Hand-over note after the visit to a solar-cleaning equipment maker

The customer sells from a catalogue to small cleaning contractors and wants a radio-controlled solar panel cleaning robot. Their crews now wash roof arrays with poles, standing on slippery glass. Planned volume is 300 a year, and factory cost should stay near €2,400.

What it has to do:
- Clean wet or dry, covering a 1.0 m wide module in one pass and at least 1,500 m² an hour on straight runs.
- Clean to within 100 mm of a kerb on either side.
- Pass a 1.35 m gate, and weigh under 50 kg so that two people can lift it.
- Load the glass gently: under 10 kPa average where it stands. It crosses framed modules with 20 mm gaps.
- Work on tilts up to 16 degrees, if possible without a rope. Most roofs are at 10 degrees or less, and most have anchors.
- Take water from the crew's own pump: half-inch hose, G1/2 coupling, up to 10 bar. The dragged hose can pull with 100 N in any direction while the robot turns.
- Run four hours on 24 V. Batteries are changed on the roof with one hand tool at most.
- Stop by itself at an array edge, ahead or behind, and when the radio link is lost.
- Live outdoors: full sun at 40 °C, spray and grit, IP65.

The maker has sheet-metal, welding, machining, painting and electronics assembly in house. Within an hour's drive there are foundries, plastic and rubber moulders, extruders, a forge, spring and gear makers, printing bureaus and tube benders. They also buy standard motors, belts, batteries and water fittings from stock.

They will sell spares for years, so wearing parts should come off without scrapping their neighbours.

## Design

**What a wet 16-degree roof asks**

I estimate 44 kg, or 432 N. At 16 degrees the slope takes 119 N, the hose 100 N and the bristles an assumed 65 N, so the drives must give about 285 N.

Grip is the harder question. That case needs 284 / 415 = 0.68 of friction, while the softest tread I can specify is asked to give 0.5 on wet glass. At 10 degrees with 40 N of hose pull the need is 180 / 425 = 0.42, or 0.44 should the robot come out at 41 kg. That is the tread's limit, and nothing keeps the hose to 40 N: at 100 N even 10 degrees asks 240 / 425 = 0.56. On every tilted roof the robot therefore needs a safety rope, run through a rope brake at an anchor above and kept taut by a second person. Rope and brake come with the robot. If the tread lost all grip, slope and hose would pull with 119 + 100 = 219 N, so either handle is sized for 220 N level: 220 × 38 / (2 × 50) = 84 MPa, of 304's 205, in its two 8 mm legs. The robot must turn with the roped side uphill, or the rope winds round the hose post.

**Layout: a narrow crawler behind a wide brush**

| Choice | Taken | Alternative, and why it loses |
|---|---|---|
| Running gear | Two tracks, 100 mm wide, 459 mm on the glass | Four 100 mm wheels with 20 mm patches: 432 N / 8,000 mm² = 54 kPa |
| Brush length | 1,090 mm, across a module | Covering a 1.65 m module lengthwise fails the gate |
| Brush motor | Behind the beam, with a chain | In line, the 147 mm motor ends 185 mm beyond the bristles, against 100 allowed |
| Brush mounting | Rolls 1.5 degrees each way | Rigid: 1 degree of error lifts an end by 545 × sin 1° = 9.5 mm |
| Hose entry | Swivel on the lid with a long arm | A fixed tail winds the hose round the robot as it turns |
| Hull | Folded, welded aluminium | In steel of equal thickness, about 7 kg of sheet becomes 20 kg and the robot 57 kg |

The cost aim decides against moulding the hull. My allowance of €40,000 for tools adds €133 to each of the first year's 300, before any wheel is tooled. Laser cutting, folding and machining need only programs and jigs.

**Tracks and their drive**

A 50-tooth wheel on an 8 mm pitch moves 400 mm a turn. At 75 rpm that is 0.5 m/s. Each side has a 150 W worm gearmotor rated at 12 N m. Taken cautiously at the tread's 74 mm radius, the pair gives 2 × 12 / 0.074 = 324 N against the 285 N needed. Turning adds about 0.5 × 415 × 0.459 / (4 × 0.39) = 61 N a track, or 15 N m in all: above the rating, under the 26 N m peak, so long turns need a heat sum. Spring-applied brakes hold the robot when it is parked with the hose slack (119 / 415 = 0.29).

The wheels are acetal, which runs wet without rusting. A key bearing directly on acetal would see 26 N m / 8 mm = 3,250 N at peak, or 41 MPa on its 2 × 40 mm flank, and would creep in the sun. A keyed aluminium hub therefore passes the torque through six pins at 21 mm radius: 206 N each, about 4 MPa in the plastic. The shaft is 14 mm in the gearbox. On the 11 mm left under the keyway, peak shear is about 100 MPa; 303 yields at about 120.

At peak torque the belt pulls with 26 / 0.0637 = 408 N. The idler feels this twice, so each of its two 6901 bearings carries 408 N. Its axle is tensioned at both ends: by a jack screw outside, and by a draw screw reached under the rear ramp. The inner end slides in a wet pocket, milled in a solid housing and welded in from outside, so the hull stays closed.

**A brush that follows the glass**

The 130 mm roller runs at 300 rpm on a 1:1 chain. It needs 65 N × 0.065 m = 4.2 N m, and the motor is rated at 4.3 N m. The current limit and a 2 s overload cut-out protect it, but 3% lost in the chain takes the need past the rating, so a stronger motor is needed unless the drag measures lower.

The motor hangs at the right end, so the head would lean. A spring with 161 N at 80 mm from the roll axis returns 12.9 N m. The roll travel gives 14 mm at each brush end. A height screw sets the bristles, from 18 mm down to 4 mm up, and four clamp screws lock the setting.

**Leading 100 N of hose into a thin lid**

The farthest rear corner lies 438 mm from the swivel axis. The arm reaches 453 mm, so the hose falls outside it. The hood's front corners lie 772 mm off, though: a hose pulled forward drags over them, and no guide is in the model yet. With 100 N at about 480 mm, the plain 20 × 2 mm tube sees 100 × 436 / 464 = 94 MPa where the inserted nipple ends, in 304 stainless that yields at about 205.

The 48 N m at the post should not rest on a bare 2 mm lid. A 6 mm stiffener and two 6 × 25 mm ribs lead it to a 4 mm frame, and so to the hinges and knobs.

**Pieces and how they are made**

| Family | Material | Process and what it asks |
|---|---|---|
| Hull, deck, covers, lid, hood | 5052 sheet | Laser, folding, welding; open bends |
| Tension housings, head brackets | 6061 | Milling; corners to suit the cutter |
| Track plates, brush arms | 6061 plate | Laser, then bearing seats bored or reamed |
| Yoke and its hub | S235 | Laser, folding, turning, welding |
| Wheels, idlers, rollers | Acetal | Turning; teeth drilled and milled |
| Shafts and axles | 303 stainless | Turning |
| Handles, hose arm | 304 stainless | Bending or sawing, welding |
| Chain case | PA12 | Powder printing; no tool |
| Beam | 6063 slotted profile | Sawing, tapping |

Bought: tracks, brush, gearmotors, chain, bearings, seals, swivel, nozzles, batteries with one spare, drivers, radio, sensors, safety rope and rope brake. The spare, rope and rope brake aren't modelled yet.

**Power, leads and water**

Two 24 V, 26 Ah packs share only their negative. One feeds the tracks and controls, the other the brush, and each can be changed alone. Fuses are 30, 15 and 3 A. The rocker switch, the receiver's stop relay and a board output lie in series with the contactor coils, so lost radio drops drives and brakes without the microcontroller.

The harness is tied along both hull walls, clear of the packs. One 9 mm cable leaves for the head by a plug and parts in a splitter on the hood. An 8 mm tube takes water from the post to six nozzles.

Two ultrasonic sensors look down 121 mm ahead of the tracks' contact. Two optical ones watch about 73 mm behind it.

**Building it and opening it again**

The hull is welded and painted first. The yoke goes on next, then gearmotors with their adapters through the hatch, wheels, tracks and outer plates. Electrics and packs follow. The head is built on the bench and hung in the yoke, and the lid comes last.

To change a pack, the crew turns the hose arm to one side, clear of the head, locks the swivel with a hex key, undoes two knobs, lifts the lid onto its lanyard and undoes a wing nut. A track comes off once its outer plate is removed and the idler is slid forward.

**Check against the brief**

| Target | Verdict |
|---|---|
| 1.0 m module; wet or dry | Width met: 1,090 mm of bristles; how clean they leave wet and dry glass is to be tested |
| 1,500 m²/h | Met on straight runs ahead: 1.09 × 0.5 × 3,600 = 1,960, but only 980 in reverse at half speed. **Missed** on the rope, where the robot can't turn round and returns in reverse: out and back average 2 × 1,960 × 980 / 2,940 = 1,307; 1,500 needs 0.31 m/s in reverse, if the edge stop allows it |
| 100 mm from a kerb | Met: 69 mm at the chain case, the worse end |
| 1.35 m gate | Met: 1.20 m |
| Under 50 kg | Met by estimate: 44 kg. Lifting to be tested: the handles stand 90 mm ahead of the hull's middle, where the pieces' masses put the centre of mass with both packs in, to be confirmed by weighing. Handles at the middle would leave 432 × 0.09 = 39 N m pulling the nose down |
| 10 kPa average; 20 mm gaps | Met: 6.4 kPa on the tread's lugs, more under the front; the long tracks span the gaps |
| 16 degrees without a rope | **Missed**: the tread alone holds only to 10 degrees with 40 N of hose, so the rope stays on at any tilt; the drive force suffices on straight runs |
| 100 N hose pull | To be tested: arm and drives hold a single peak by the sums above, but fatigue at the arm's weld and the shaft's keyway is still to be calculated, and the lid's seal and the threads are unproved, and a guide that keeps the hose off the hood's corners is still to be designed; grip needs the rope |
| G1/2, 10 bar | Thread met; pressure to be tested with hot tube |
| Four hours at 24 V | **Missed** by the brush, the rest to be tested: 1,248 Wh / 260 W = 4.8 h if both packs drain evenly, but at full rating brush and controls alone take 250 W. The rear pack lasts four hours only below 6.5 A, against 19.4 A at full load, so the tracks' mean draw must be worked out; the brush at full rating, which the assumed 65 N asks with the chain's loss, empties its pack in 2.9 h. A pack for 9 A × 4 h = 36 Ah would be 120 × 36 / 26 = 166 mm long and foul the gearmotors, so each robot comes with a charged spare, changed on the roof, which gives the brush 52 / 9 = 5.8 h |
| Battery change | Met: one hex key |
| Wearing parts come off singly | Met for the tracks; to be tested for brush and bearings, whose press fits must be pulled |
| Stop at edges | To be tested, above all downhill: at 16 degrees, with 88 N of grip to spare and the hose slack, full speed would skid 44 × 0.5² / (2 × 88) = 0.063 m of the 0.073 watched behind. The board therefore halves the reverse speed, which cuts the skid to 0.016 m but slows return runs; less 0.020 m for telling an edge from a gap, 0.037 m or 0.15 s remains for sensor, board and brake, whose delays must be summed; ahead at full speed, 0.121 − 0.063 − 0.020 = 0.038 m leaves them only 0.08 s, so downhill runs ahead may have to be slowed too; 100 N of hose downhill outpulls that grip, and then only the taut rope stops the robot |
| Stop on lost radio | To be tested: the relay drops drives and brakes, and the taut rope must then hold what the tread can't: at 16 degrees slope and hose ask 219 / 415 = 0.53 |
| 40 °C sun, IP65 | To be tested |
| €2,400 | Not costed, which must be done before release; served by mould-free processes, stock drives and one sheet alloy for hull, lid and hood, while rope, rope brake and spare pack add to it |

Four weak spots remain. No sensor guards a sideways slide; only the rope does. The hull cools only through its skin, so the packs may cut out early on a hot day; hull, lid and track covers are therefore painted white, not slate, and must be tried in full sun. The tread's friction is a figure asked of the supplier, not measured. Breaks between arrays much wider than a module gap are not covered.

One question for the customer: may roofs without an anchor be left out? If not, another way to hold the robot there has to be worked out, which the model doesn't have.

design.py (build123d, millimetres) builds the pieces and their assembly, and ends with product, the parts list, where each made piece names the folder of its shop programs. Its other words: bodies: what moves as one, the first standing still; joins: how the copies of a body hold; joints: a tree, each at 0 in the pose drawn; stops: copies that meet at the end of a range; couples: gears, screws, belts and cables; followers: pushed along until they touch; rolls: how it runs on the floor; springs: their two ends; cables: drawn only; order: each copy with the way it comes from, and how far; show: about six seconds of the product at work; along: threaded on before the wire is fixed; yearly: how many are made in a year; spec: the ratings, loads, sizes and flows of such a product; drives: what moves each axis. Part 1 of 4:

FILE: design.py
"""Tracked solar panel cleaning robot: x to its right, y forward to the brush, z up from the glass."""

from math import asin, atan2, cos, degrees, hypot, pi, radians, sin, tan

from build123d import *


SIDES = (-1, 1)  # left, right
LEAD_IN = 0.5
K5, N7, ACETAL_PRESS = 0.01, 0.01, 0.1  # interference of a turning journal, a bearing seat in metal and one in acetal
SLIP, PANEL_PLAY, GRIP = 0.02, 0.5, 0.04  # off a sliding shaft; on a hole in coated sheet; oversize of spring pins and clinch shanks as fitted
CLEAR = {3: 3.4, 4: 4.5, 5: 5.5, 6: 6.6, 8: 9}
G18, G12, M12_FINE, M20_FINE, SMA = 9.728, 20.955, 12, 20, 6.35  # ISO 228 G1/8 and G1/2, M12 x 1, M20 x 1, 1/4-36 UNS
PITCH = {3: 0.5, 4: 0.7, 5: 0.8, 6: 1, 8: 1.25, G18: 0.907, G12: 1.814, M12_FINE: 1, M20_FINE: 1, SMA: 0.706}
TAP_DRILL = {3: 2.5, 4: 3.3, 5: 4.2, 6: 5, 8: 6.8, G18: 8.8, M12_FINE: 11}
CLINCH = {3: (4.2, 6.3, 1.5), 5: (6.4, 8.7, 2)}  # shank, body, height
BLIND_NUT, BLIND_SHANK = (7.1, 11.2), 1.4  # closed-end M5 clinch nut: thread, length
BONDED_SEAL, BONDED_T = {5: 10, 6: 11}, 1  # outside, thickness
STANDOFF = {3: 4.2, 4: 7.1}
B6900, B6901 = (10, 22, 6), (12, 24, 6)  # ISO 15 bore, outside, width
SHOULDER_6900, SHOULDER_6901 = 12.5, 15.5  # these bear on the inner ring only
END_SEAT = B6901[1] - N7

# Hull
HULL_X, HULL_Y, DECK_Z = 140, 304, 160  # half width, half length, height
FLOOR_Z = 22
SIDE_T, SKIN_T, SKIN_R = 4, 3, 4
REAR_CHINE_Z, FRONT_CHINE_Z = 52, 40
RAMP = {-1: 30, 1: 20}  # slope of the floor's rear and front end
INSIDE_X, UNDER_DECK = HULL_X - SIDE_T, DECK_Z - SKIN_T
REAR_RAMP_Y = -HULL_Y + (REAR_CHINE_Z - FLOOR_Z) / tan(radians(RAMP[-1]))
FRONT_RAMP_Y = HULL_Y - (FRONT_CHINE_Z - FLOOR_Z) / tan(radians(RAMP[1]))
HULL_LINE = [(-HULL_Y, UNDER_DECK), (-HULL_Y, REAR_CHINE_Z), (REAR_RAMP_Y, FLOOR_Z), (FRONT_RAMP_Y, FLOOR_Z), (HULL_Y, FRONT_CHINE_Z), (HULL_Y, UNDER_DECK)]
HATCH_X, HATCH_REAR, HATCH_FRONT = 104, -243, 196
SWITCH_AT, SWITCH_CUT = (-45, 131), (22, 30)  # KCD4 panel cut-out
METER_AT, METER_CUT = (27, 134), (58.5, 28.5)
REAR_UNIT_X, REAR_UNIT_Z, REAR_UNIT_PITCH = 82, 82, 50  # the two contactors
SOCKET_AT, AERIAL_AT, AERIAL_LEAN = (-22, 141), (48, 133), 9
GLAND_AT, GLAND_D, GLAND_PITCH, GLAND_NUT_T = (-270, 121), 12, 1.5, 4  # for the lead of a rear edge sensor
BREATHER_Y = 276
RAIL, RAIL_HALF, RAIL_THREAD, ROLLER_STUD_L = (20, 15), 156, 12.5, 25  # bars in the floor's corners carry the rollers

# Track covers
COVER_X, COVER_MID, COVER_HALF, COVER_T = 248, -3, 292, 2
COVER_LIP, COVER_LIP_ANGLE, COVER_LIP_R, COVER_FLANGE = 22, 52, 5, 30
COVER_SCREW_YS, COVER_SCREW_Z = [(k - 2.5) * 100 for k in range(6)], 146
# Under each cover an edge sensor throws a narrow beam past the end of the track, onto the glass behind its outer edge
REAR_SENSOR, REAR_SENSOR_PITCH, REAR_SENSOR_LENS = (32, 14, 12), 25.4, -8
REAR_SENSOR_X, REAR_SENSOR_Y, REAR_SENSOR_Z, REAR_SENSOR_TILT = 230, -276, 147, 6
SENSOR_TAB = (34, 18, 4)

# Lid and handles
LID_X, LID_REAR, LID_FRONT, LID_H, LID_T = 119, -270, 213, 10, 2
LID_Z = DECK_Z + LID_H
GASKET_T = 6  # squeezed to 4
FRAME_T, FRAME_X, FRAME_REAR, FRAME_FRONT = 4, 100, -215, 165  # a frame under the lid, and its window
FRAME_BAY_X, FRAME_BAY_REAR = 40, -240  # room for the pull knob's nut
RIB_X, RIB_T, RIB_H, RIB_REAR, RIB_FRONT = 68, 6, 25, -240, 194
STIFFENER, LID_UNDER = (2 * RIB_X, 90, 6), LID_Z - LID_T
STAY_TAB, STAY_DECK, STAY_Y, STAY_DROP, STAY_EYE = (32, 24), (-96, 40), 90, 13, 12  # anchors of the lid's lanyard
KNOB_X, KNOB_Y, PULL_KNOB_Y = 70, -257, -232
HINGE_X, KNUCKLE_L, KNUCKLE_R, KNUCKLE_FOOT, HINGE_PIN = 60, 25, 4.5, 5, 4
HINGE_PLAY, HINGE_GAP = 0.4, 0.6
HINGE_Y, HINGE_Z = LID_FRONT + KNUCKLE_FOOT, DECK_Z + KNUCKLE_FOOT
LID_OPEN = 45 + degrees(asin(KNUCKLE_FOOT / hypot(KNUCKLE_R, KNUCKLE_R)))  # the knuckle's heel meets the deck
HANDLE_X, HANDLE_Y, HANDLE_SPAN, HANDLE_H, HANDLE_D, HANDLE_R = 129, 90, 88, 38, 8, 14  # over the centre of mass
HANDLE_FOOT_T, HANDLE_SCREW_OUT = 3, 15
HANDLE_SCREWS = [(s * HANDLE_X, HANDLE_Y + e * (HANDLE_SPAN / 2 + HANDLE_SCREW_OUT)) for s in SIDES for e in SIDES]

# Tracks: HTD 8M belt of 158 teeth
BELT_PITCH, BELT_TEETH, PITCH_LINE, TOOTH_R, TOOTH_H = 8, 158, 0.686, 2.6, 3.38
TRACK_X, TRACK_W, CARCASS, TREAD = 145, 100, 6, 5
LUGS, LUG_GAP, LUG_SWEEP = 68, 5, 18
GUIDE_W, GUIDE_H = 6, 4  # K6 rib that keeps the track on its wheels
GROOVE_D, GROOVE_SINK, TIP_R, TIP_HALF = 5.8, 0.7, 0.8, 3.55  # tooth gaps of the wheels; the tips' radius, and its centre from the gap's middle
MOUTH_R = 5.2  # a cutter of 10 blends each tip into its gap
DRIVE_TEETH, IDLER_TEETH, ROLLER_TEETH = 50, 36, 16
DRIVE_R, IDLER_R, ROLLER_R = (n * BELT_PITCH / (2 * pi) - PITCH_LINE for n in (DRIVE_TEETH, IDLER_TEETH, ROLLER_TEETH))
DRIVE_Z, IDLER_Z, ROLLER_Z = (r + CARCASS + TREAD for r in (DRIVE_R, IDLER_R, ROLLER_R))
DRIVE_Y = 232
FREE_RUN = (BELT_TEETH - (DRIVE_TEETH + IDLER_TEETH) / 2) * BELT_PITCH / 2
WHEELBASE = FREE_RUN - 2 * (DRIVE_R - IDLER_R) ** 2 / FREE_RUN
TOP_SLOPE = 2 * atan2(DRIVE_R - IDLER_R, WHEELBASE)
IDLER_Y = DRIVE_Y - WHEELBASE
ROLLER_YS = [(k - 1.5) * 12 * BELT_PITCH for k in range(4)]
TENSION_BACK, TENSION_FORWARD = 4, 13  # fully forward, the rib slips over both wheels
DRIVE_RIM_D, DRIVE_WEB, DRIVE_HUB_D, DRIVE_HUB_END, DRIVE_HOLE_D, DRIVE_HOLE_PCD = 104, (28, 42), 36, 97, 20, 76
HUB_BOSS_D, HUB_FLANGE, HUB_SPIGOT = 28, (56, 8), (25, 20)  # the keyed metal hub of a drive wheel
HUB_PIN, HUB_PIN_PCD, HUB_PIN_DEPTH = (5, 18), 42, 11
HUB_L = DRIVE_WEB[0] + HUB_SPIGOT[1]
IDLER_RIM_D, IDLER_RECESS, IDLER_HOLE_D, IDLER_HOLE_PCD, WHEEL_HOLES = 70, 35, 10, 52, 6
HUB_PINS = [(HUB_PIN_PCD / 2 * cos(2 * pi * (k + 0.5) / WHEEL_HOLES), HUB_PIN_PCD / 2 * sin(2 * pi * (k + 0.5) / WHEEL_HOLES)) for k in range(WHEEL_HOLES)]
IDLER_BOSS_D, IDLER_INSET = 34, 9  # bosses set the bearings wide apart
ROLLER_BORE, IDLER_BORE, SEAT_FLOAT = 18, 20, 0.3  # acetal grows in the sun, so its shoulders stand off the bearings
WHEEL_GAP = TRACK_X - HULL_X
PLATE_X, PLATE_T = TRACK_X + TRACK_W + WHEEL_GAP, 6
PLATE_REAR, PLATE_FRONT, PLATE_LOW, PLATE_HIGH, PLATE_BOSS, PLATE_LOBE_R = -274, 258, 28, 78, 92, 10
AXLE_L = PLATE_X - HULL_X
SPACER_YS, SPACER_Z, SPACER_AF, AXLE_AF = (-163, -14, 135), 67, 10, 14
AXLE_THREAD, END_THREAD = 15, 13  # depths of blind threads
BUSH_PLAY, STOP_BORE = 0.2, 6.2
ROLLER_TUBE = (10.4, 12, TRACK_W - 2 * B6900[2])  # bore, outside, length between the inner rings
IDLER_TUBE = (13, 15, TRACK_W - 2 * (IDLER_INSET + B6901[2]))
KEEPER_AT = (DRIVE_Y - 16.5, DRIVE_Z - 4.5)
IDLER_COLLAR_D, IDLER_TIP_D, IDLER_TIP_L = 20, B6901[0] - SLIP, 20
IDLER_SLOT_AT, IDLER_SLOT_W = (IDLER_Y + (TENSION_FORWARD - TENSION_BACK) / 2, IDLER_Z), B6901[0] + 0.3
JACK_OUT, JACK_L, STOP_Y, STOP_D, STOP_H = 7, 70, -184, 12, 10

# The idler axle's inner end is pinned in a block, which a level screw under the rear ramp draws back along a wet pocket
DRAW_X, DRAW_DROP, DRAW_L, DRAW_SEAT, DRAW_MOUTH = 125.5, 18, 35, 31, 13
DRAW_BLOCK, DRAW_BLOCK_TOP, AXLE_PIN = (30, 35, 16), 11, (4, 28)  # long, high, thick; its top over the axle
DRAW_Z, DRAW_BLOCK_MID = IDLER_Z - DRAW_DROP, DRAW_BLOCK_TOP - DRAW_BLOCK[1] / 2
# The pocket is milled in one solid housing; windows in the side and the ramp leave a land round both its mouths, to be welded from outside
HOUSING_T, HOUSING_REAR, HOUSING_FRONT, HOUSING_TOP, HOUSING_SHOULDER = 25, -296, -185, 75, -260
POCKET_DEPTH, POCKET_R, WELD_LAND = 19, 6, 3.5

# Track drives
GEARBOX_X, GEARBOX_HALF, GEARBOX_SPIGOT, GEARBOX_PCD, WORM_UP, MOTOR_L = 96, 28, 55, 65, 30, 200
HOLLOW_D, HOLLOW_HALF, WORM_HUB = 25, 31.5, (30, 12)  # the hollow output shaft; its hub's diameter and half length
ADAPTER_D, ADAPTER_PILOT, ADAPTER_FLAT, ADAPTER_BORE, ADAPTER_SINK = 80, 40, 18.5, 26, (11, 6.5)  # the flat clocks the pilot in the wall
ADAPTER_T = INSIDE_X - GEARBOX_X - GEARBOX_HALF
SEAL = (20, 32, 7)  # DIN 3760
O_RING_MEAN, O_RING_CORD, O_GROOVE_W, O_GROOVE_DEEP = 47, 2, 2.7, 1.5  # ISO 3601 ring 45 x 2
SHAFT_X, SHAFT_IN_D, SHAFT_WHEEL_D = GEARBOX_X - HOLLOW_HALF + 0.5, 14, 16
SHAFT_STEPS = [x - SHAFT_X for x in (GEARBOX_X + HOLLOW_HALF, TRACK_X, TRACK_X + DRIVE_HUB_END, PLATE_X + PLATE_T - 0.2)]
KEY_W, KEY_L, KEY_SINK, KEY_RISE = 5, 45, 3, 2.3  # DIN 6885 A
SHAFT_KEYS = [(SHAFT_IN_D, SHAFT_STEPS[0] / 2 + 4), (SHAFT_WHEEL_D, SHAFT_STEPS[1] + HUB_L / 2)]
GEARBOX_HOLES, ADAPTER_HOLES = ([(GEARBOX_PCD / 2 * cos(radians(a)), GEARBOX_PCD / 2 * sin(radians(a))) for a in range(first, 360, 90)] for first in (45, 0))

# Batteries and electrics
PACK, PACK_GAP, PACK_PLAY, BATTERY_Y = (200, 120, 92), 12, 0.5, -108
DIVIDER, DIVIDER_X, TRAY_BOSS_D, TRAY_BOSS_L = (70, 50), 55, 11, 12
TRAY_T, TRAY_H, PAD_T, CLAMP = 2, 22, 5, (60, 90, 4)
TRAY_WELD_D, TRAY_WELD_PITCH = 14, (80, 100)
TRAY_X, TRAY_Y = PACK[0] / 2 + PACK_PLAY + TRAY_T, PACK[1] + PACK_GAP / 2 + PACK_PLAY + TRAY_T
TRAY_Z = FLOOR_Z + SKIN_T
PACK_Z = TRAY_Z + TRAY_T + PAD_T
PACK_TOP = PACK_Z + PACK[2]
PACK_YS = [BATTERY_Y + e * (PACK[1] + PACK_GAP) / 2 for e in SIDES]
PACK_SOCKET_X, PACK_SOCKET_Y, PACK_SOCKET_Z = 62, -20, 8
XT60 = [(-8, -4), (5, -4), (8, -1.5), (8, 1.5), (5, 4), (-8, 4)]  # keyed by two cut corners
SHELF_X, SHELF_REAR, SHELF_FRONT, SHELF_T, SHELF_POST = 52, 30, 230, 2, 16
SHELF_Z = FLOOR_Z + SHELF_POST + SHELF_T
SHELF_SCREWS = [(s * 45, y) for s in SIDES for y in (39, 189)]
TRACK_DRIVER, TRACK_DRIVER_Y = (98, 60, 26), 78
BRUSH_DRIVER, BRUSH_DRIVER_Y = (76, 46, 22), 202  # the terminals of both drivers lie under the hatch
DRIVER_BASE, DRIVER_EAR = 3, 5
DRIVER_SCREWS = [(s * (size[0] / 2 - DRIVER_EAR), y + e * (size[1] / 2 - 8)) for size, y in ((TRACK_DRIVER, TRACK_DRIVER_Y), (BRUSH_DRIVER, BRUSH_DRIVER_Y)) for s in SIDES for e in SIDES]
BOARD, BOARD_Y, BOARD_POST, BOARD_HOLES = (96, 66, 1.6), 143, 10, [(s * 43, e * 28) for s in SIDES for e in SIDES]
BOARD_Z = SHELF_Z - SHELF_T + BOARD_POST
BOARD_PLUGS = {"supply": (-27, -27), "track driver": (-5, -27), "rear left sensor": (14, -27), "rear right sensor": (29, -27), "left motor": (-42, 0), "right motor": (42, 0),
               "front sensors": (-28, 27), "brush driver": (-11, 27), "receiver": (9, 27), "contactors": (28, 27)}
RECEIVER, RECEIVER_AT = (42, 14, 26), (-5, 114)
TIE_YS, TIE_Z, TIE_OUT, TIE_BORE = (-180, -105, -30), 100, 12.5, 17  # the harness runs along both walls, clear of the packs
RISER_Y, FUSE_BOX, FUSE_Z, FUSE_SCREW, FUSE_SOCKET = 25, (56, 20, 40), 110, 18, 6  # the fuse box stands under the hatch, on the shelf's upturned end
FUSE_SOCKETS = {"track pack": (1, 12), "brush pack": (1, 0), "brush": (1, -12), "control": (-1, 12), "tracks": (-1, -6)}  # side, height
CONTACTOR, CONTACTOR_SOCKET = (30, 36, 32), 10

# Head mount
YOKE_X, YOKE_T, YOKE_R, YOKE_LOW, YOKE_HIGH, YOKE_NOSE_Z, YOKE_FRONT = 125, 4, 5, 44, 104, 96, 370
YOKE_Z = (YOKE_LOW + YOKE_HIGH) / 2
BOSS_D, BOSS_L, BOSS_PILOT = 44, 18, 32
PIVOT_BUSH, BUSH_FLANGE = (20, 23, 11.5), (30, 1.5)  # ISO 3547 flanged bush: bore, outside, length
PIVOT_FLANGE, PIVOT_PILOT, PIVOT_FLOAT, PIVOT_WASHER = (40, 3), 14, 0.2, (9, 28, 3)
PIVOT_BLOCK, PIVOT_THREAD = (180, 40, 20), 13
PIVOT_BEVEL = 14  # the block's underside rises from the wall, so that the torch reaches its lower seam over the ramp
YOKE_GAP = PIVOT_FLANGE[1] + BUSH_FLANGE[1]
YOKE_Y, PIVOT_L = HULL_Y + YOKE_GAP, YOKE_GAP + YOKE_T + BOSS_L + BUSH_FLANGE[1] + PIVOT_FLOAT
PAD_D, PAD_AT, PIP = 20, (90, 86), (8, 3.5)  # slide pads behind the yoke; the pips of pads and spring plugs
HEAD_ROLL, LUG, LUG_X, LUG_Z = 1.5, (28, 47, 8), 80, 55  # a lug on the hull ends the head's roll in a window of the yoke
TAB_XS, TAB_FRONT, TAB_Z = (54, 114), 356, YOKE_HIGH + YOKE_R  # the yoke's tab, for the spring and the height screw
SPRING_Y, SPRING_D, SPRING_WIRE, SPRING_COILS, SPRING_FREE, SPRING_SEAT_T = 338, 22, 2.8, 8.5, 64, 2  # it carries the brush motor's end of the head
SPRING_CAP, CAP_SCREW_OUT, CAP_SCREW_L = (46, 26, 4), 17, 25  # the spring drops in slack through the tab, and two screws draw its cap down
SPRING_Z, CAP_Z = LUG_Z + LUG[2] + SPRING_SEAT_T, TAB_Z + YOKE_T
SPRING_L, CAP_SCREWS = CAP_Z - SPRING_SEAT_T - SPRING_Z, [(LUG_X + e * CAP_SCREW_OUT, SPRING_Y) for e in SIDES]
HEIGHT_SCREW_AT, HEIGHT_SCREW_L = (108, 336), 35
CLAMP_YS, CLAMP_Z = (338, 358), 73  # the head tips about the front screws; the rear ones lie in slots under their washers
HEAD_DOWN, HEAD_UP = 18, 4  # setting of the bristle engagement
BRACKET_L, BRACKET_W, BRACKET_LEG, BRACKET_FOOT, BRACKET_WEB, BRACKET_R, BRACKET_SCREW = 54, 48, 10, 7, 4, 7, 34

# Head
BRUSH_D, BRUSH_HALF, BRUSH_ROWS = 130, 545, 36
CORE_D, CORE_BORE, CORE_HALF = 40, 32, 560
CHAIN_PITCH, SPROCKET_TEETH, CHAIN_SPAN = 9.525, 10, 14  # ISO 606 06B-1
CHAIN_SLACK = 0.1
CHAIN_CENTRES, SPROCKET_R = CHAIN_SPAN * CHAIN_PITCH - CHAIN_SLACK, CHAIN_PITCH / 2 / sin(pi / SPROCKET_TEETH)
BRUSH_MOTOR_Y = 344
BRUSH_Y, BRUSH_Z = BRUSH_MOTOR_Y + CHAIN_CENTRES, BRUSH_D / 2
TIP_DOWN, TIP_UP = (degrees(asin(h / (BRUSH_Y - CLAMP_YS[1]))) for h in (HEAD_DOWN, HEAD_UP))
BEAM_Y, BEAM_HALF, BEAM_CELL = 390, 575, 20  # 20 x 40 profile with 6 mm slots
BEAM_SLOT = [(3.1, -1), (3.1, 1.8), (5.5, 1.8), (5.5, 3.6), (3, 6.1)]  # half a slot: across, deep
BEAM_VOID = [(8.2, 2.7), (6.2, 2.7), (2.8, 6.1)]  # a quarter of the hollow
BEAM_THREAD, BEAM_TOP = 16, BRUSH_Z + BEAM_CELL
FRONT_SENSOR, FRONT_SENSOR_X, FRONT_SENSOR_PITCH = (31, 23, 12), 258, 22  # behind the beam, ahead of the tracks and outside them
# Glass returns an echo only square on, so each swings on its bracket and is levelled once the brush is set
LEVEL_FOOT, LEVEL_LEG, LEVEL_T, LEVEL_FOOT_SCREWS, LEVEL_PIVOT, LEVEL_SWING = 31, 45, 2, (13, 25), 16, 10
LEAD_TIE_XS = (-170, 140, 205)  # the last two hold the splitter
SPLITTER_L, SPLITTER_BOOT, TRUNK_D, MOTOR_LEAD_D, SENSOR_LEAD_D = 77, 8, 9, 8, 3.5
SPLITTER_PORTS = {"trunk": (-1, -2.5, TRUNK_D), "left": (-1, 5.5, SENSOR_LEAD_D), "motor": (1, 2.5, MOTOR_LEAD_D), "right": (1, -5.5, SENSOR_LEAD_D)}  # end, off the axis, lead
ARM_T, ARM_R, ARM_TAIL, ARM_LIP_D = 8, 20, 16, 21
MOTOR_PLATE, MOTOR_FLANGE, MOTOR_PILOT, MOTOR_SCREW, BRUSH_MOTOR_L = 36, 70, 36, 29, 147
TAKE_UP = 4  # the motor slides back in slots to tighten the chain
ARM_X = BEAM_HALF + ARM_T
CASE_R, CASE_H, CASE_WALL, CASE_SCREW, CASE_GASKET_T, CASE_GASKET_FITTED = 24, 30, 2.5, 37, 1.5, 1.25
CASE_CENTRES, CASE_SCREW_SEAT = CHAIN_CENTRES + TAKE_UP, 4
CASE_Y = BRUSH_Y - CASE_CENTRES / 2
STRIP, STRIP_PLAY, STRIP_RIB = (120, CASE_H - CASE_WALL, 1.5), 0.3, (1.5, 2)  # wear strips beside both runs of the chain, between a rib and the gasket
PLUG_D, PLUG_FLANGE, PLUG_DEPTH, STUB_D, CROSS_PIN, CROSS_PIN_X = 46, 6, 30, 15, 5, 552
STUB_X, IDLE_FLOAT = CORE_HALF - PLUG_DEPTH, 1.5  # the roller floats on its idle stub
SPROCKET_X, SPROCKET_L, SPROCKET_W, SPROCKET_SET = ARM_X + 1.5, 22, 5.3, 8
STUB_KEY_W, STUB_KEY_L, STUB_KEY_SINK = 4, 16, 2.5  # DIN 6885 A
STUB_KEY_X = SPROCKET_X + SPROCKET_L / 2

# Hood and spray line
HOOD_T, HOOD_REAR = 1.5, 381
HOOD_FACETS = [(23, 0), (28, 58), (25, 38), (23, 20), (25, 4), (88, -20)]  # length, slope
HOOD_LINE = [(HOOD_REAR, BEAM_TOP + HOOD_T)]
for length, slope in HOOD_FACETS:
    HOOD_LINE.append((HOOD_LINE[-1][0] + length * cos(radians(slope)), HOOD_LINE[-1][1] + length * sin(radians(slope))))
HOOD_SCREW_XS = [k * 281 for k in range(-2, 3)]
VISOR = Pos(0, *HOOD_LINE[-1]) * Rot(HOOD_FACETS[-1][1], 0, 0)  # the hood's front edge, z square to its last facet
NOZZLE_PITCH, NOZZLE_BACK, LINE_UP, TUBE_D, TUBE_BORE, TUBE_STOP, FITTING_HALF = 216, 11, 10, 8, 5, 6, 22
NOZZLE_XS, NOZZLE_DROP, NOZZLE_THROW = [(k - 2.5) * NOZZLE_PITCH for k in range(6)], 21, 75  # the deflector: under the hood, and its angle to the nozzle's axis
FITTING_D, FEED_RISE, CLIP_T, CLIP_W, CLIP_FOOT = 13.6, 14, 1.2, 9, 8
CLIPS = [(-506, TUBE_D), (-216, TUBE_D), (216, TUBE_D), (506, TUBE_D), (13, FITTING_D)]  # place, and what it holds
CLIP_SCREWS = [VISOR * Pos(x, -NOZZLE_BACK - d / 2 - CLIP_FOOT) for x, d in CLIPS]

# Water swivel
POST_Y, POST_D, POST_TOP, POST_PILOT, POST_BORE, POST_BORE_Z = 52, 22, 230, 16, 8, 190
PIPE_THREAD, RUN_OUT = 11, 3  # G1/2 threads: the post's runs out, and the nipples' end in a relief
STEM_SOCKET, POST_THREAD = 12, 14  # the swivel's stem is tightened to 80 N m onto the post's end, metal on metal
FOOT, FOOT_SCREWS = (76, 62, 4), [(s * 23, e * 20) for s in SIDES for e in SIDES]  # the post stands in a 3 mm fillet weld, all round
FOOT_TOP = LID_Z + FOOT[2]
BRANCH_Z, BRANCH_D, BRANCH_SEAT, BRANCH_END, BRANCH_BORE, BRANCH_THREAD = 198, 14, 7, 24, 6, 9
SWIVEL_D, SWIVEL_NECK, SWIVEL_H, SWIVEL_TOP, SWIVEL_AF, STEM_D = 50, 17, 35, 304, 25, 20
SWIVEL_Z = POST_TOP - STEM_SOCKET
PARK_Z, PARK_L, PARK_GAP = SWIVEL_NECK + SWIVEL_H + 4, 16, 0.4  # half a turn of the park screw locks the arm before the lid is lifted
SWING_Z, SWING_D, SWING_WALL, SWING_REACH, SWING_ANGLE = 290, 20, 2, 453, -10
NIPPLE_COLLAR, NIPPLE_SPIGOT, NIPPLE_BORE, SOCKET_DEPTH, HOSE_WASHER = 8, 10, 10, 15.5, (11, 18.5, 2)
NIPPLE_D, NIPPLE_AF, NIPPLE_FLAT_L, NIPPLE_RELIEF = 26, 24, 6, 18.3  # the collar is tightened to 40 N m against the swivel, metal on metal
SWING_ROOT = SWIVEL_D / 2 + 1
SWING_L = SWING_REACH - SWING_ROOT - 2 * NIPPLE_COLLAR
COUPLING_L, SLEEVE_L, HOSE_D, OUTLET_L = 25, 66, 16, 28


# ---------------------------------------------------------------- sketches and cutters

def at(point, way=(0, 0, 1), x=None):
    """A place whose z points along way."""
    return Location(Plane(origin=point, z_dir=way, x_dir=x or ((0, 1, 0) if way[0] else (1, 0, 0))))


def outward(side, x, y, z, turn=0):
    """A place on one side of the robot, z pointing outward and x turned up from forward."""
    return at((side * x, y, z), (side, 0, 0), (0, cos(radians(turn)), sin(radians(turn))))


def outline(corners, plane=Plane.XY):
    """A polygon; a third number rounds that corner."""
    with BuildSketch(plane) as sketch:
        with BuildLine():
            Polyline(*[c[:2] for c in corners], close=True)
        make_face()
        for u, v, radius in (c for c in corners if len(c) > 2):
            fillet(sketch.vertices().sort_by_distance((u, v, 0))[0], radius)
    return sketch.sketch


def half_section(corners):
    """(radius, z) corners of a turned piece; a third number chamfers that corner."""
    points = []
    for k, corner in enumerate(corners):
        here = Vector(corner[:2])
        neighbours = (corners[k - 1], corners[(k + 1) % len(corners)])
        points += [here + (Vector(n[:2]) - here).normalized() * corner[2] for n in neighbours] if len(corner) > 2 else [here]
    return outline([(p.X, p.Y) for p in points], Plane.XZ)


def folded(line, thickness, radius, plane):
    """The section of a sheet that lies to the left of line and is bent at its corners."""
    headings = [atan2(b[1] - a[1], b[0] - a[0]) for a, b in zip(line, line[1:])]
    near, far = [], []
    for (u, v), before, after in zip(line, headings[:1] + headings, headings + headings[-1:]):
        turn = (after - before + pi) % (2 * pi) - pi
        reach, middle = thickness / cos(turn / 2), before + turn / 2
        radii = [(radius + thickness,), (radius,)][::1 if turn > 0 else -1] if turn else [(), ()]
        near.append((u, v, *radii[0]))
        far.append((u - reach * sin(middle), v + reach * cos(middle), *radii[1]))
    return outline(near + far[::-1], plane)


def hexagon(flats, z=0):
    with BuildSketch(Plane.XY.offset(z)) as sketch:
        RegularPolygon(flats / 2, 6, major_radius=False)
    return sketch.sketch


def pilot_depth(d, depth):
    return depth + 3 * PITCH[d]


def tapped_hole(d, depth):
    """What drill and tap take out below z = 0 for a blind thread."""
    core, deep = TAP_DRILL[d] / 2, pilot_depth(d, depth)
    with BuildPart() as cutter:
        revolve(half_section([(0, 0), (d / 2, 0), (d / 2, -depth), (core, -depth), (core, -deep), (0, -deep - core * tan(radians(31)))]), Axis.Z)
    return cutter.part


def rod(d, start, end):
    """A cylinder between two points."""
    way = Vector(end) - Vector(start)
    return Solid.make_cylinder(d / 2, way.length, Plane(origin=start, z_dir=way))


def block(x0, x1, y0, y1, z0, z1):
    return Solid.make_box(x1 - x0, y1 - y0, z1 - z0, Plane(origin=(x0, y0, z0)))


def ramp_z(end, y):
    """The underside of the rear (-1) or front (1) ramp."""
    return FLOOR_Z + abs(y - (FRONT_RAMP_Y if end > 0 else REAR_RAMP_Y)) * tan(radians(RAMP[end]))


def ramp_plane(end, y, depth=0):
    """On a ramp at y, depth into its sheet; z points into the hull."""
    return Pos(0, y, ramp_z(end, y) + depth / cos(radians(RAMP[end]))) * Rot(end * RAMP[end], 0, 0)


def track_place(s, out):
    """(y, z, angle of the outward normal) at s along the track's pitch line, out from its toothed face; s runs rearward from under the drive wheel."""
    idler_wrap = (IDLER_R + PITCH_LINE) * (pi - TOP_SLOPE)
    s, slide = s % (BELT_TEETH * BELT_PITCH), 0
    if s < WHEELBASE:
        y, z, r, normal, slide = DRIVE_Y, DRIVE_Z, DRIVE_R, -pi / 2, s
    elif s < WHEELBASE + idler_wrap:
        y, z, r, normal = IDLER_Y, IDLER_Z, IDLER_R, -pi / 2 - (s - WHEELBASE) / (IDLER_R + PITCH_LINE)
    elif s < 2 * WHEELBASE + idler_wrap:
        y, z, r, normal, slide = IDLER_Y, IDLER_Z, IDLER_R, pi / 2 + TOP_SLOPE, s - WHEELBASE - idler_wrap
    else:
        y, z, r, normal = DRIVE_Y, DRIVE_Z, DRIVE_R, pi / 2 + TOP_SLOPE - (s - 2 * WHEELBASE - idler_wrap) / (DRIVE_R + PITCH_LINE)
    return y + (r + out) * cos(normal) + slide * sin(normal), z + (r + out) * sin(normal) - slide * cos(normal), normal


def track_loop(out):
    """The area inside the track, out from its toothed face."""
    up = pi / 2 + TOP_SLOPE
    front = lambda a: (DRIVE_Y + (DRIVE_R + out) * cos(a), DRIVE_Z + (DRIVE_R + out) * sin(a))
    rear = lambda a: (IDLER_Y + (IDLER_R + out) * cos(a), IDLER_Z + (IDLER_R + out) * sin(a))
    with BuildSketch() as loop:
        with BuildLine():
            ThreePointArc(front(-pi / 2), front(0), front(up))
            Line(front(up), rear(up))
            ThreePointArc(rear(up), rear(pi), rear(-pi / 2))
            Line(rear(-pi / 2), front(-pi / 2))
        make_face()
    return loop.sketch


def tooth_tips(radius, teeth):
    """A wheel's outline before its gaps are sunk: a land, a tip radius and a shallow mouth for each tooth."""
    polar = lambda r, a: Vector(r * cos(a), r * sin(a))
    half = asin(TIP_HALF / (radius - TIP_R))
    mouth_r = (radius - TIP_R) * cos(half) + ((MOUTH_R + TIP_R) ** 2 - TIP_HALF ** 2) ** 0.5
    with BuildSketch() as tips:
        with BuildLine():
            for a in (2 * pi * k / teeth for k in range(teeth)):
                blends = [polar(radius - TIP_R, a + e * half) for e in SIDES]
                blends = [p + (polar(mouth_r, a) - p).normalized() * TIP_R for p in blends]
                RadiusArc(polar(radius, a - half), blends[0], -TIP_R)
                RadiusArc(*blends, MOUTH_R)
                RadiusArc(blends[1], polar(radius, a + half), -TIP_R)
                RadiusArc(polar(radius, a + half), polar(radius, a + 2 * pi / teeth - half), -radius)
        make_face()
    return tips.sketch


def toothed(radius, teeth):
    with BuildSketch() as section:
        add(tooth_tips(radius, teeth))
        with PolarLocations(radius - GROOVE_SINK, teeth):
            Circle(GROOVE_D / 2, mode=Mode.SUBTRACT)
    return section.sketch


def wheel_rim(radius):
    """The outside of a track wheel before its teeth are cut, with the groove for the guide rib."""
    near, far, floor, rim = TRACK_W / 2 - GUIDE_W / 2 - 0.5, TRACK_W / 2 + GUIDE_W / 2 + 0.5, radius - GUIDE_H - 0.5, radius + 1
    return [(rim, 0), (rim, near), (floor, near), (floor, far), (rim, far), (rim, TRACK_W)]


def pan(half_x, half_y, height, t):
    """A sheet on z = 0 with four edges folded up, inside radius t; they meet edge to edge above a corner relief."""
    with BuildPart() as sheet:
        for across, along, plane in ((half_x, half_y, Plane.XZ), (half_y, half_x, Plane.YZ)):
            extrude(folded([(-across, height), (-across, 0), (across, 0), (across, height)], t, t, plane), along - 2.25 * t, both=True)
            with BuildSketch(plane):
                with Locations(*[(s * (across - t / 2), height) for s in SIDES]):
                    Rectangle(t, height - 2 * t, align=(Align.CENTER, Align.MAX))
            extrude(amount=along - t - 0.2, both=True)
    return sheet.part


# ---------------------------------------------------------------- hull

def make_hull_tub():
    with BuildPart() as tub:
        extrude(folded(HULL_LINE, SKIN_T, SKIN_R, Plane.YZ), INSIDE_X, both=True)
        with BuildSketch(Plane.XZ.offset(HULL_Y)):
            with Locations(SWITCH_AT):
                Rectangle(*SWITCH_CUT)
            with Locations(METER_AT):
                Rectangle(*METER_CUT)
            with Locations(*[(s * REAR_UNIT_X + e * REAR_UNIT_PITCH / 2, REAR_UNIT_Z) for s in SIDES for e in SIDES]):
                Circle(CLEAR[5] / 2)
        extrude(amount=-SKIN_T, mode=Mode.SUBTRACT)
        with BuildSketch(Plane.XZ.offset(-HULL_Y)):
            for place, d in ((SOCKET_AT, M20_FINE + PANEL_PLAY), (AERIAL_AT, SMA + PANEL_PLAY), ((0, YOKE_Z), PIVOT_PILOT + 0.2)):
                with Locations(place):
                    Circle(d / 2)
        extrude(amount=SKIN_T, mode=Mode.SUBTRACT)
        slope = radians(RAMP[-1])
        draw_y = REAR_RAMP_Y - (DRAW_Z - ramp_plane(-1, REAR_RAMP_Y, SKIN_T / 2).position.Z) / tan(slope)
        with BuildSketch(Plane(ramp_plane(-1, draw_y, SKIN_T / 2))):  # notches round the mouths of the draw screws
            with GridLocations(2 * INSIDE_X, 0, 2, 1):
                RectangleRounded(2 * (INSIDE_X - DRAW_X + DRAW_MOUTH / 2 + WELD_LAND), DRAW_MOUTH / sin(slope) + SKIN_T / tan(slope) + 2 * WELD_LAND, 3)
        extrude(amount=SKIN_T, both=True, mode=Mode.SUBTRACT)
        with Locations(ramp_plane(1, BREATHER_Y)):  # M12 x 1
            Cylinder(M12_FINE / 2, 3 * SKIN_T, mode=Mode.SUBTRACT)
        with Locations(*[(x, y, FLOOR_Z) for x, y in SHELF_SCREWS]):
            Cylinder(STANDOFF[4] / 2, 3 * SKIN_T, mode=Mode.SUBTRACT)
    return tub.part


def tapped_bush(outside, d, length):
    with BuildPart() as part:
        revolve(half_section([(d / 2, 0), (outside / 2, 0), (outside / 2, length, 0.3), (d / 2, length)]), Axis.Z)
    return part.part


def flatted_pilot(play):
    """The motor adapter's pilot, with play all round; its flat faces x."""
    with BuildSketch() as pilot:
        Circle(ADAPTER_PILOT / 2 + play)
        with Locations((ADAPTER_FLAT + play, 0)):
            Rectangle(ADAPTER_PILOT, ADAPTER_PILOT, align=(Align.MIN, Align.CENTER), mode=Mode.SUBTRACT)
    return pilot.sketch


def draw_pocket(margin):
    """The room in which the draw block slides, with a margin all round; origin on the idler's axis."""
    with BuildSketch() as pocket:
        with Locations(((TENSION_FORWARD - TENSION_BACK) / 2, DRAW_BLOCK_MID)):
            RectangleRounded(DRAW_BLOCK[0] + TENSION_FORWARD + TENSION_BACK + 2 * (POCKET_R + margin), DRAW_BLOCK[1] + PANEL_PLAY + 2 * margin, POCKET_R + margin)
    return pocket.sketch


def make_hull_side():
    pilot, window = flatted_pilot(0.1), draw_pocket(WELD_LAND)
    with BuildPart() as side:
        with BuildSketch():
            add(outline([HULL_LINE[0], *[(*p, SKIN_R + SKIN_T) for p in HULL_LINE[1:-1]], HULL_LINE[-1]]))
            with Locations((DRIVE_Y, DRIVE_Z)):
                add(pilot, mode=Mode.SUBTRACT)
                with Locations(*ADAPTER_HOLES):
                    Circle(CLEAR[6] / 2, mode=Mode.SUBTRACT)
            with Locations((IDLER_Y, IDLER_Z)):
                add(window, mode=Mode.SUBTRACT)
            with Locations(GLAND_AT):
                Circle((GLAND_D + PANEL_PLAY) / 2, mode=Mode.SUBTRACT)
            with Locations(*[(y, ROLLER_Z) for y in ROLLER_YS]):
                Circle(CLEAR[6] / 2, mode=Mode.SUBTRACT)
            with Locations(*[(y, SPACER_Z) for y in SPACER_YS]):
                Circle(6 / 2, mode=Mode.SUBTRACT)  # pressed M6 studs
            with Locations(*[(COVER_MID + y, COVER_SCREW_Z) for y in COVER_SCREW_YS]):
                Circle(4 / 2, mode=Mode.SUBTRACT)  # M4
        extrude(amount=SIDE_T)
    return side.part


def make_axle_rail():
    """Along z; x = 0 lies on the hull's side, y = 0 at the rollers' height."""
    low = FLOOR_Z + SKIN_T - ROLLER_Z
    with BuildPart() as rail:
        add(block(-RAIL[0], 0, low, low + RAIL[1], -RAIL_HALF, RAIL_HALF))
        with Locations(*[at((0, 0, y), (1, 0, 0)) for y in ROLLER_YS]):
            add(tapped_hole(6, RAIL_THREAD), mode=Mode.SUBTRACT)
    return rail.part


def make_right_tension_housing():
    """It stands in the corner of floor and rear ramp. Origin on the idler's axis at the open face, x forward."""
    floor, toe, heel = FLOOR_Z + SKIN_T, REAR_RAMP_Y + SKIN_T * tan(radians(RAMP[-1] / 2)), ramp_plane(-1, HOUSING_REAR, SKIN_T).position.Z
    corners = [(HOUSING_REAR, heel), (toe, floor, 6), (HOUSING_FRONT, floor, 3), (HOUSING_FRONT, HOUSING_TOP, 6), (HOUSING_SHOULDER, HOUSING_TOP, 10), (HOUSING_REAR, heel + 4)]
    on_screw = lambda x: (x, -DRAW_DROP, DRAW_X - INSIDE_X)
    with BuildPart() as housing:
        extrude(outline([(y - IDLER_Y, z - IDLER_Z, *r) for y, z, *r in corners]), HOUSING_T, dir=(0, 0, -1))
        extrude(draw_pocket(0), POCKET_DEPTH, dir=(0, 0, -1), mode=Mode.SUBTRACT)
        add(rod(CLEAR[6], on_screw(0), on_screw(-DRAW_SEAT)), mode=Mode.SUBTRACT)
        add(rod(DRAW_MOUTH, on_screw(-DRAW_SEAT), on_screw(HOUSING_REAR - IDLER_Y)), mode=Mode.SUBTRACT)
    return housing.part


def make_left_tension_housing():
    with BuildPart() as housing:
        add(make_right_tension_housing())
        mirror(about=Plane.XZ, mode=Mode.REPLACE)
    return housing.part


def make_deck():
    with BuildPart() as deck:
        with BuildSketch():
            Rectangle(2 * HULL_X, 2 * HULL_Y)
            with Locations((0, (HATCH_FRONT + HATCH_REAR) / 2)):
                RectangleRounded(2 * HATCH_X, HATCH_FRONT - HATCH_REAR, 5, mode=Mode.SUBTRACT)
            with Locations((-HATCH_X, STAY_DECK[1])):
                RectangleRounded(*STAY_TAB, 8)
            with Locations(STAY_DECK):
                Circle(CLEAR[5] / 2, mode=Mode.SUBTRACT)
            with Locations(*HANDLE_SCREWS, *[(s * KNOB_X, KNOB_Y) for s in SIDES]):
                Circle(CLINCH[5][0] / 2, mode=Mode.SUBTRACT)
        extrude(amount=SKIN_T)
    return deck.part


def make_track_cover():
    """Origin on the hull's side at deck height; x outward."""
    tip_y, tip_z = COVER_HALF + COVER_LIP * cos(radians(COVER_LIP_ANGLE)), -COVER_LIP * sin(radians(COVER_LIP_ANGLE))
    flange_half, relief = COVER_HALF - 12, 2.5
    with BuildPart() as cover:
        extrude(folded([(tip_y, tip_z), (COVER_HALF, 0), (-COVER_HALF, 0), (-tip_y, tip_z)], COVER_T, COVER_T, Plane.YZ.offset(1)), COVER_X - HULL_X - 1, dir=(1, 0, 0))
        fillet(cover.edges().group_by(Axis.X)[-1].sort_by(Axis.Z)[:2], COVER_LIP_R)
        add(block(0, 3 * COVER_T, -flange_half - relief, flange_half + relief, -COVER_T, 0), mode=Mode.SUBTRACT)
        extrude(folded([(4 * COVER_T, 0), (0, 0), (0, -COVER_FLANGE)], COVER_T, COVER_T, Plane.XZ), flange_half, both=True)
        with BuildSketch(Plane.YZ):
            with Locations(*[(y, COVER_SCREW_Z - DECK_Z) for y in COVER_SCREW_YS]):
                Circle(CLEAR[4] / 2)
        extrude(amount=COVER_T, mode=Mode.SUBTRACT)
    return cover.part


def make_sensor_tab():
    """Drawn in the side view, about the middle of its sensor."""
    (long, high, thick), top = SENSOR_TAB, DECK_Z - COVER_T - REAR_SENSOR_Z
    with BuildPart() as tab:
        with BuildSketch():
            add(outline([(-long / 2, top), (-long / 2, top - high, 3), (long / 2, top - high, 3), (long / 2, top)]))
            with PolarLocations(REAR_SENSOR_PITCH / 2, 2, -REAR_SENSOR_TILT):
                Circle(3 / 2, mode=Mode.SUBTRACT)  # M3
        extrude(amount=thick)
    return tab.part


def make_lid():
    """Origin on the top face, over the middle of the hull."""
    with BuildPart() as lid:
        with Locations(Location((0, (LID_FRONT + LID_REAR) / 2, 0), (180, 0, 0))):
            add(pan(LID_X, (LID_FRONT - LID_REAR) / 2, LID_H, LID_T))
        with Locations(*[(x, POST_Y + y) for x, y in FOOT_SCREWS], (0, PULL_KNOB_Y)):
            Hole(CLEAR[5] / 2)
        with Locations(*[(s * KNOB_X, KNOB_Y) for s in SIDES]):
            Hole(CLEAR[6] / 2)
    return lid.part


def make_lid_frame():
    """It takes the ribs' ends to the hinges and the knobs, and backs the gasket."""
    margin = 2 * LID_T
    half = [(FRAME_BAY_X, FRAME_BAY_REAR, 8), (FRAME_BAY_X, FRAME_REAR, 8), (FRAME_X, FRAME_REAR, 8), (FRAME_X, FRAME_FRONT, 8)]
    with BuildPart() as frame:
        with BuildSketch():
            with Locations((0, (LID_FRONT + LID_REAR) / 2)):
                RectangleRounded(2 * (LID_X - margin), LID_FRONT - LID_REAR - 2 * margin, 4)
            add(outline(half + [(-x, y, r) for x, y, r in half[::-1]]), mode=Mode.SUBTRACT)
            with Locations(*[(s * KNOB_X, KNOB_Y) for s in SIDES]):
                Circle(CLEAR[6] / 2, mode=Mode.SUBTRACT)
        extrude(amount=FRAME_T)
    return frame.part


def make_lid_gasket():
    margin = 2 * LID_T + 1
    with BuildPart() as gasket:
        with BuildSketch():
            with Locations((0, (LID_FRONT + LID_REAR) / 2)):
                RectangleRounded(2 * (LID_X - margin), LID_FRONT - LID_REAR - 2 * margin, 4)
            with Locations((0, (HATCH_FRONT + HATCH_REAR) / 2)):
                RectangleRounded(2 * HATCH_X, HATCH_FRONT - HATCH_REAR, 5, mode=Mode.SUBTRACT)
            with Locations(*[(s * KNOB_X, KNOB_Y) for s in SIDES]):
                Circle(3.5, mode=Mode.SUBTRACT)
        extrude(amount=GASKET_T)
    return gasket.part


def make_lid_stiffener():
    with BuildPart() as plate:
        with BuildSketch():
            RectangleRounded(*STIFFENER[:2], 3)
            with Locations(*FOOT_SCREWS):
                Circle(CLINCH[5][0] / 2, mode=Mode.SUBTRACT)
        extrude(amount=STIFFENER[2])
    return plate.part


def make_lid_rib():
    """Drawn in the side view, hanging from the lid at y = 0; both ends lap over the frame."""
    rear, front = FRAME_REAR + PANEL_PLAY, FRAME_FRONT - PANEL_PLAY
    with BuildPart() as rib:
        with BuildSketch():
            add(outline([(RIB_FRONT, -FRAME_T), (front, -FRAME_T), (front, 0), (rear, 0), (rear, -FRAME_T), (RIB_REAR, -FRAME_T), (RIB_REAR, -RIB_H, 12), (RIB_FRONT, -RIB_H, 12)]))
            with Locations((STAY_Y, -STAY_DROP)):
                Circle(CLEAR[5] / 2, mode=Mode.SUBTRACT)
        extrude(amount=RIB_T)
    return rib.part

def knuckle(rounded_corners, bore):
    """A weld-on hinge knuckle along z, its weld face toward -x."""
    with BuildPart() as part:
        with BuildSketch():
            Circle(KNUCKLE_R)
            with Locations((-KNUCKLE_FOOT / 2, 0)):
                Rectangle(KNUCKLE_FOOT, 2 * KNUCKLE_R)
            if rounded_corners == 1:  # the square heel backs up the lanyard
                Rectangle(KNUCKLE_R, KNUCKLE_R, align=Align.MIN)
            Circle(bore / 2, mode=Mode.SUBTRACT)
        extrude(amount=KNUCKLE_L)
    return part.part


def make_deck_knuckle():
    return knuckle(2, HINGE_PIN)


def make_lid_knuckle():
    return knuckle(1, HINGE_PIN + HINGE_PLAY)


def make_handle():
    half = HANDLE_SPAN / 2
    with BuildPart() as handle:
        with BuildLine(Plane.YZ) as path:
            FilletPolyline((-half, 0), (-half, HANDLE_H), (half, HANDLE_H), (half, 0), radius=HANDLE_R)
        with BuildSketch():
            with Locations((0, -half)):
                Circle(HANDLE_D / 2)
        sweep(path=path.line)
    return handle.part


def make_handle_foot():
    big, small = 9, 7
    lean = asin((big - small) / HANDLE_SCREW_OUT)
    with BuildPart() as foot:
        with BuildSketch():
            Circle(big)
            with Locations((HANDLE_SCREW_OUT, 0)):
                Circle(small)
            add(outline([(x + r * sin(lean), e * r * cos(lean)) for x, r, e in ((0, big, -1), (HANDLE_SCREW_OUT, small, -1), (HANDLE_SCREW_OUT, small, 1), (0, big, 1))]))
            Circle(HANDLE_D / 2 + 0.1, mode=Mode.SUBTRACT)
            with Locations((HANDLE_SCREW_OUT, 0)):
                Circle(CLEAR[5] / 2, mode=Mode.SUBTRACT)
        extrude(amount=HANDLE_FOOT_T)
    return foot.part


# ---------------------------------------------------------------- track units

def make_track():
    """Drawn in the side view (x forward, y up), its width along z."""
    reach, sweep_back = TRACK_W / 2 + 1, LUG_SWEEP / 2
    chevron = [(-sweep_back, -reach), (sweep_back, 0), (-sweep_back, reach)]
    groove = outline([(u - LUG_GAP / 2, v) for u, v in chevron] + [(u + LUG_GAP / 2, v) for u, v in chevron[::-1]])
    grooves = []
    for k in range(LUGS):
        y, z, normal = track_place(k * BELT_TEETH * BELT_PITCH / LUGS, CARCASS)
        grooves.append(Plane(origin=(y, z, 0), x_dir=(sin(normal), -cos(normal), 0), z_dir=(cos(normal), sin(normal), 0)))
    with BuildPart() as cutter:
        extrude(groove, TREAD + 1, both=True)
    with BuildPart() as tread:
        extrude(track_loop(CARCASS + TREAD) - track_loop(CARCASS), TRACK_W / 2, both=True)
        with Locations(*grooves):
            add(cutter.part, mode=Mode.SUBTRACT)
    with BuildPart() as track:
        with BuildSketch():
            add(track_loop(CARCASS))
            add(track_loop(0), mode=Mode.SUBTRACT)
            with Locations(*[track_place(k * BELT_PITCH, TOOTH_R - TOOTH_H)[:2] for k in range(BELT_TEETH)]):
                Circle(TOOTH_R)
        extrude(amount=TRACK_W / 2, both=True)
        extrude(track_loop(1) - track_loop(-GUIDE_H), GUIDE_W / 2, both=True)
        add(tread.part)
    return track.part


def make_drive_wheel():
    rim, hub, bore, seat, floor = DRIVE_RIM_D / 2, DRIVE_HUB_D / 2, SHAFT_WHEEL_D / 2, HUB_SPIGOT[0] / 2, HUB_L + 0.5
    with BuildPart() as wheel:
        revolve(half_section([*wheel_rim(DRIVE_R), (rim, TRACK_W), (rim, DRIVE_WEB[1]), (hub, DRIVE_WEB[1]), (hub, DRIVE_HUB_END), (bore, DRIVE_HUB_END),
                              (bore, floor), (seat, floor), (seat, DRIVE_WEB[0], LEAD_IN), (rim, DRIVE_WEB[0]), (rim, 0, LEAD_IN)]), Axis.Z)
        extrude(toothed(DRIVE_R, DRIVE_TEETH), TRACK_W, dir=(0, 0, 1), mode=Mode.INTERSECT)
        with PolarLocations(DRIVE_HOLE_PCD / 2, WHEEL_HOLES):
            Hole(DRIVE_HOLE_D / 2)
        with BuildSketch(Plane.XY.offset(DRIVE_WEB[0])):
            with Locations(*HUB_PINS):
                Circle(HUB_PIN[0] / 2)
        extrude(amount=HUB_PIN_DEPTH, mode=Mode.SUBTRACT)
    return wheel.part


def make_drive_hub():
    """Takes the key's force, and passes it to the wheel's web by six pins."""
    bore, boss, flange, spigot, web = SHAFT_WHEEL_D / 2, HUB_BOSS_D / 2, HUB_FLANGE[0] / 2, HUB_SPIGOT[0] / 2 - SLIP, DRIVE_WEB[0]
    with BuildPart() as hub:
        revolve(half_section([(bore, 0, LEAD_IN), (boss, 0, LEAD_IN), (boss, web - HUB_FLANGE[1]), (flange, web - HUB_FLANGE[1], LEAD_IN), (flange, web), (spigot, web), (spigot, HUB_L, LEAD_IN), (bore, HUB_L)]), Axis.Z)
        add(block(0, bore + KEY_RISE, -KEY_W / 2, KEY_W / 2, 0, HUB_L), mode=Mode.SUBTRACT)
        with Locations(*HUB_PINS):
            Hole(HUB_PIN[0] / 2)
    return hub.part


def idler_blank():
    rim, seat, bore, near, far, wide = IDLER_RIM_D / 2, (B6901[1] - ACETAL_PRESS) / 2, IDLER_BORE / 2, IDLER_INSET, TRACK_W - IDLER_INSET, B6901[2] + SEAT_FLOAT
    with BuildPart() as wheel:
        revolve(half_section([*wheel_rim(IDLER_R), (rim, TRACK_W, LEAD_IN), (rim, far), (seat, far, LEAD_IN), (seat, far - wide), (bore, far - wide),
                              (bore, near + wide), (seat, near + wide), (seat, near, LEAD_IN), (rim, near), (rim, 0, LEAD_IN)]), Axis.Z)
    return wheel.part


def make_idler():
    with BuildPart() as wheel:
        add(idler_blank())
        with BuildSketch(Plane.XY, Plane.XY.offset(TRACK_W - IDLER_RECESS)):
            Circle(IDLER_RIM_D / 2)
            Circle(IDLER_BOSS_D / 2, mode=Mode.SUBTRACT)
        extrude(amount=IDLER_RECESS, mode=Mode.SUBTRACT)
        extrude(toothed(IDLER_R, IDLER_TEETH), TRACK_W, dir=(0, 0, 1), mode=Mode.INTERSECT)
        with PolarLocations(IDLER_HOLE_PCD / 2, WHEEL_HOLES):
            Hole(IDLER_HOLE_D / 2)
    return wheel.part


def make_roller():
    seat, bore, wide = (B6900[1] - ACETAL_PRESS) / 2, ROLLER_BORE / 2, B6900[2] + SEAT_FLOAT
    with BuildPart() as wheel:
        revolve(half_section([*wheel_rim(ROLLER_R), (seat, TRACK_W, LEAD_IN), (seat, TRACK_W - wide), (bore, TRACK_W - wide), (bore, wide), (seat, wide), (seat, 0, LEAD_IN)]), Axis.Z)
        extrude(toothed(ROLLER_R, ROLLER_TEETH), TRACK_W, dir=(0, 0, 1), mode=Mode.INTERSECT)
    return wheel.part


def make_track_plate():
    with BuildPart() as plate:
        with BuildSketch():
            add(outline([(PLATE_REAR, PLATE_LOW, 22), (PLATE_FRONT, PLATE_LOW, 22), (PLATE_FRONT, DRIVE_Z - 4, 25), (DRIVE_Y + 10, PLATE_BOSS, 14),
                         (DRIVE_Y - 12, PLATE_BOSS, 14), (DRIVE_Y - 21, PLATE_HIGH, 6), (PLATE_REAR, PLATE_HIGH, 14)]))
            with Locations(*[(y, ROLLER_Z) for y in ROLLER_YS]):
                Circle(PLATE_LOBE_R)
            with Locations(*[(y, ROLLER_Z) for y in ROLLER_YS], *[(y, SPACER_Z) for y in SPACER_YS]):
                Circle(CLEAR[6] / 2, mode=Mode.SUBTRACT)
            for place, d in (((DRIVE_Y, DRIVE_Z), END_SEAT), (KEEPER_AT, 4), ((STOP_Y, IDLER_Z), 6)):  # bearing seat, M4, M6
                with Locations(place):
                    Circle(d / 2, mode=Mode.SUBTRACT)
            with Locations(IDLER_SLOT_AT):
                SlotCenterToCenter(TENSION_FORWARD + TENSION_BACK, IDLER_SLOT_W, mode=Mode.SUBTRACT)
        extrude(amount=PLATE_T)
    return plate.part


def make_roller_axle():
    seat, shoulder, collar = (B6900[0] - SLIP) / 2, SHOULDER_6900 / 2, WHEEL_GAP - 1
    with BuildPart() as axle:
        extrude(hexagon(AXLE_AF), collar)
        revolve(half_section([(0, collar), (shoulder, collar), (shoulder, WHEEL_GAP), (seat, WHEEL_GAP), (seat, AXLE_L, LEAD_IN), (0, AXLE_L)]), Axis.Z)
        with Locations(Rot(180, 0, 0), Pos(0, 0, AXLE_L)):
            add(tapped_hole(6, AXLE_THREAD), mode=Mode.SUBTRACT)
    return axle.part


def make_plate_spacer():
    with BuildPart() as spacer:
        extrude(hexagon(SPACER_AF), AXLE_L)
        with Locations(Rot(180, 0, 0), Pos(0, 0, AXLE_L)):
            add(tapped_hole(6, AXLE_THREAD), mode=Mode.SUBTRACT)
    return spacer.part


def make_idler_axle():
    """z = 0 lies on the hull's side, and x points forward."""
    collar, nose, seat, step, end = IDLER_COLLAR_D / 2, SHOULDER_6901 / 2, IDLER_TIP_D / 2, WHEEL_GAP + IDLER_INSET, AXLE_L + IDLER_TIP_L
    shoulder = DRAW_X + DRAW_BLOCK[2] / 2 - HULL_X
    tip = shoulder - DRAW_BLOCK[2] + LEAD_IN
    with BuildPart() as axle:
        revolve(half_section([(0, tip), (seat, tip, LEAD_IN), (seat, shoulder), (collar, shoulder, LEAD_IN), (collar, step - 2, LEAD_IN), (nose, step - 2), (nose, step), (seat, step), (seat, end, LEAD_IN), (0, end)]), Axis.Z)
        for d, z in ((6, AXLE_L + PLATE_T + JACK_OUT), (AXLE_PIN[0], DRAW_X - HULL_X)):  # M6 for the jack screw; the draw block's pin
            add(rod(d, (-collar, 0, z), (collar, 0, z)), mode=Mode.SUBTRACT)
    return axle.part


def make_draw_block():
    """It slides along z; the axle lies on the x axis."""
    long, high, thick = DRAW_BLOCK
    with BuildPart() as slider:
        with Locations((0, DRAW_BLOCK_MID, 0)):
            Box(thick, high, long)
        add(rod(B6901[0], (-thick, 0, 0), (thick, 0, 0)), mode=Mode.SUBTRACT)
        Hole(AXLE_PIN[0] / 2)
        with Locations((0, -DRAW_DROP)):
            Hole(6 / 2)  # M6
    return slider.part


def bush(outside, bore, length):
    with BuildPart() as part:
        revolve(half_section([(bore / 2, 0), (outside / 2, 0), (outside / 2, length, 0.3), (bore / 2, length)]), Axis.Z)
    return part.part


def make_roller_spacer():
    return bush(SHOULDER_6900, B6900[0] + BUSH_PLAY, WHEEL_GAP)


def nosed_bush(outside, length):
    """Its nose bears on a 6901's inner ring."""
    bore, nose = (B6901[0] + BUSH_PLAY) / 2, SHOULDER_6901 / 2
    with BuildPart() as part:
        revolve(half_section([(bore, 0), (outside / 2, 0), (outside / 2, length - 2, 0.3), (nose, length - 2), (nose, length, 0.3), (bore, length)]), Axis.Z)
    return part.part


def make_idler_sleeve():
    return nosed_bush(IDLER_COLLAR_D, WHEEL_GAP + IDLER_INSET)


def plain_tube(bore, outside, length):
    with BuildPart() as tube:
        with BuildSketch():
            Circle(outside / 2)
            Circle(bore / 2, mode=Mode.SUBTRACT)
        extrude(amount=length)
    return tube.part


def make_idler_spacer():
    return plain_tube(*IDLER_TUBE)


def make_roller_tube():
    return plain_tube(*ROLLER_TUBE)


def make_tension_stop():
    return bush(STOP_D, STOP_BORE, STOP_H)


def make_wheel_collar():
    return nosed_bush(24, PLATE_X - TRACK_X - DRIVE_HUB_END)
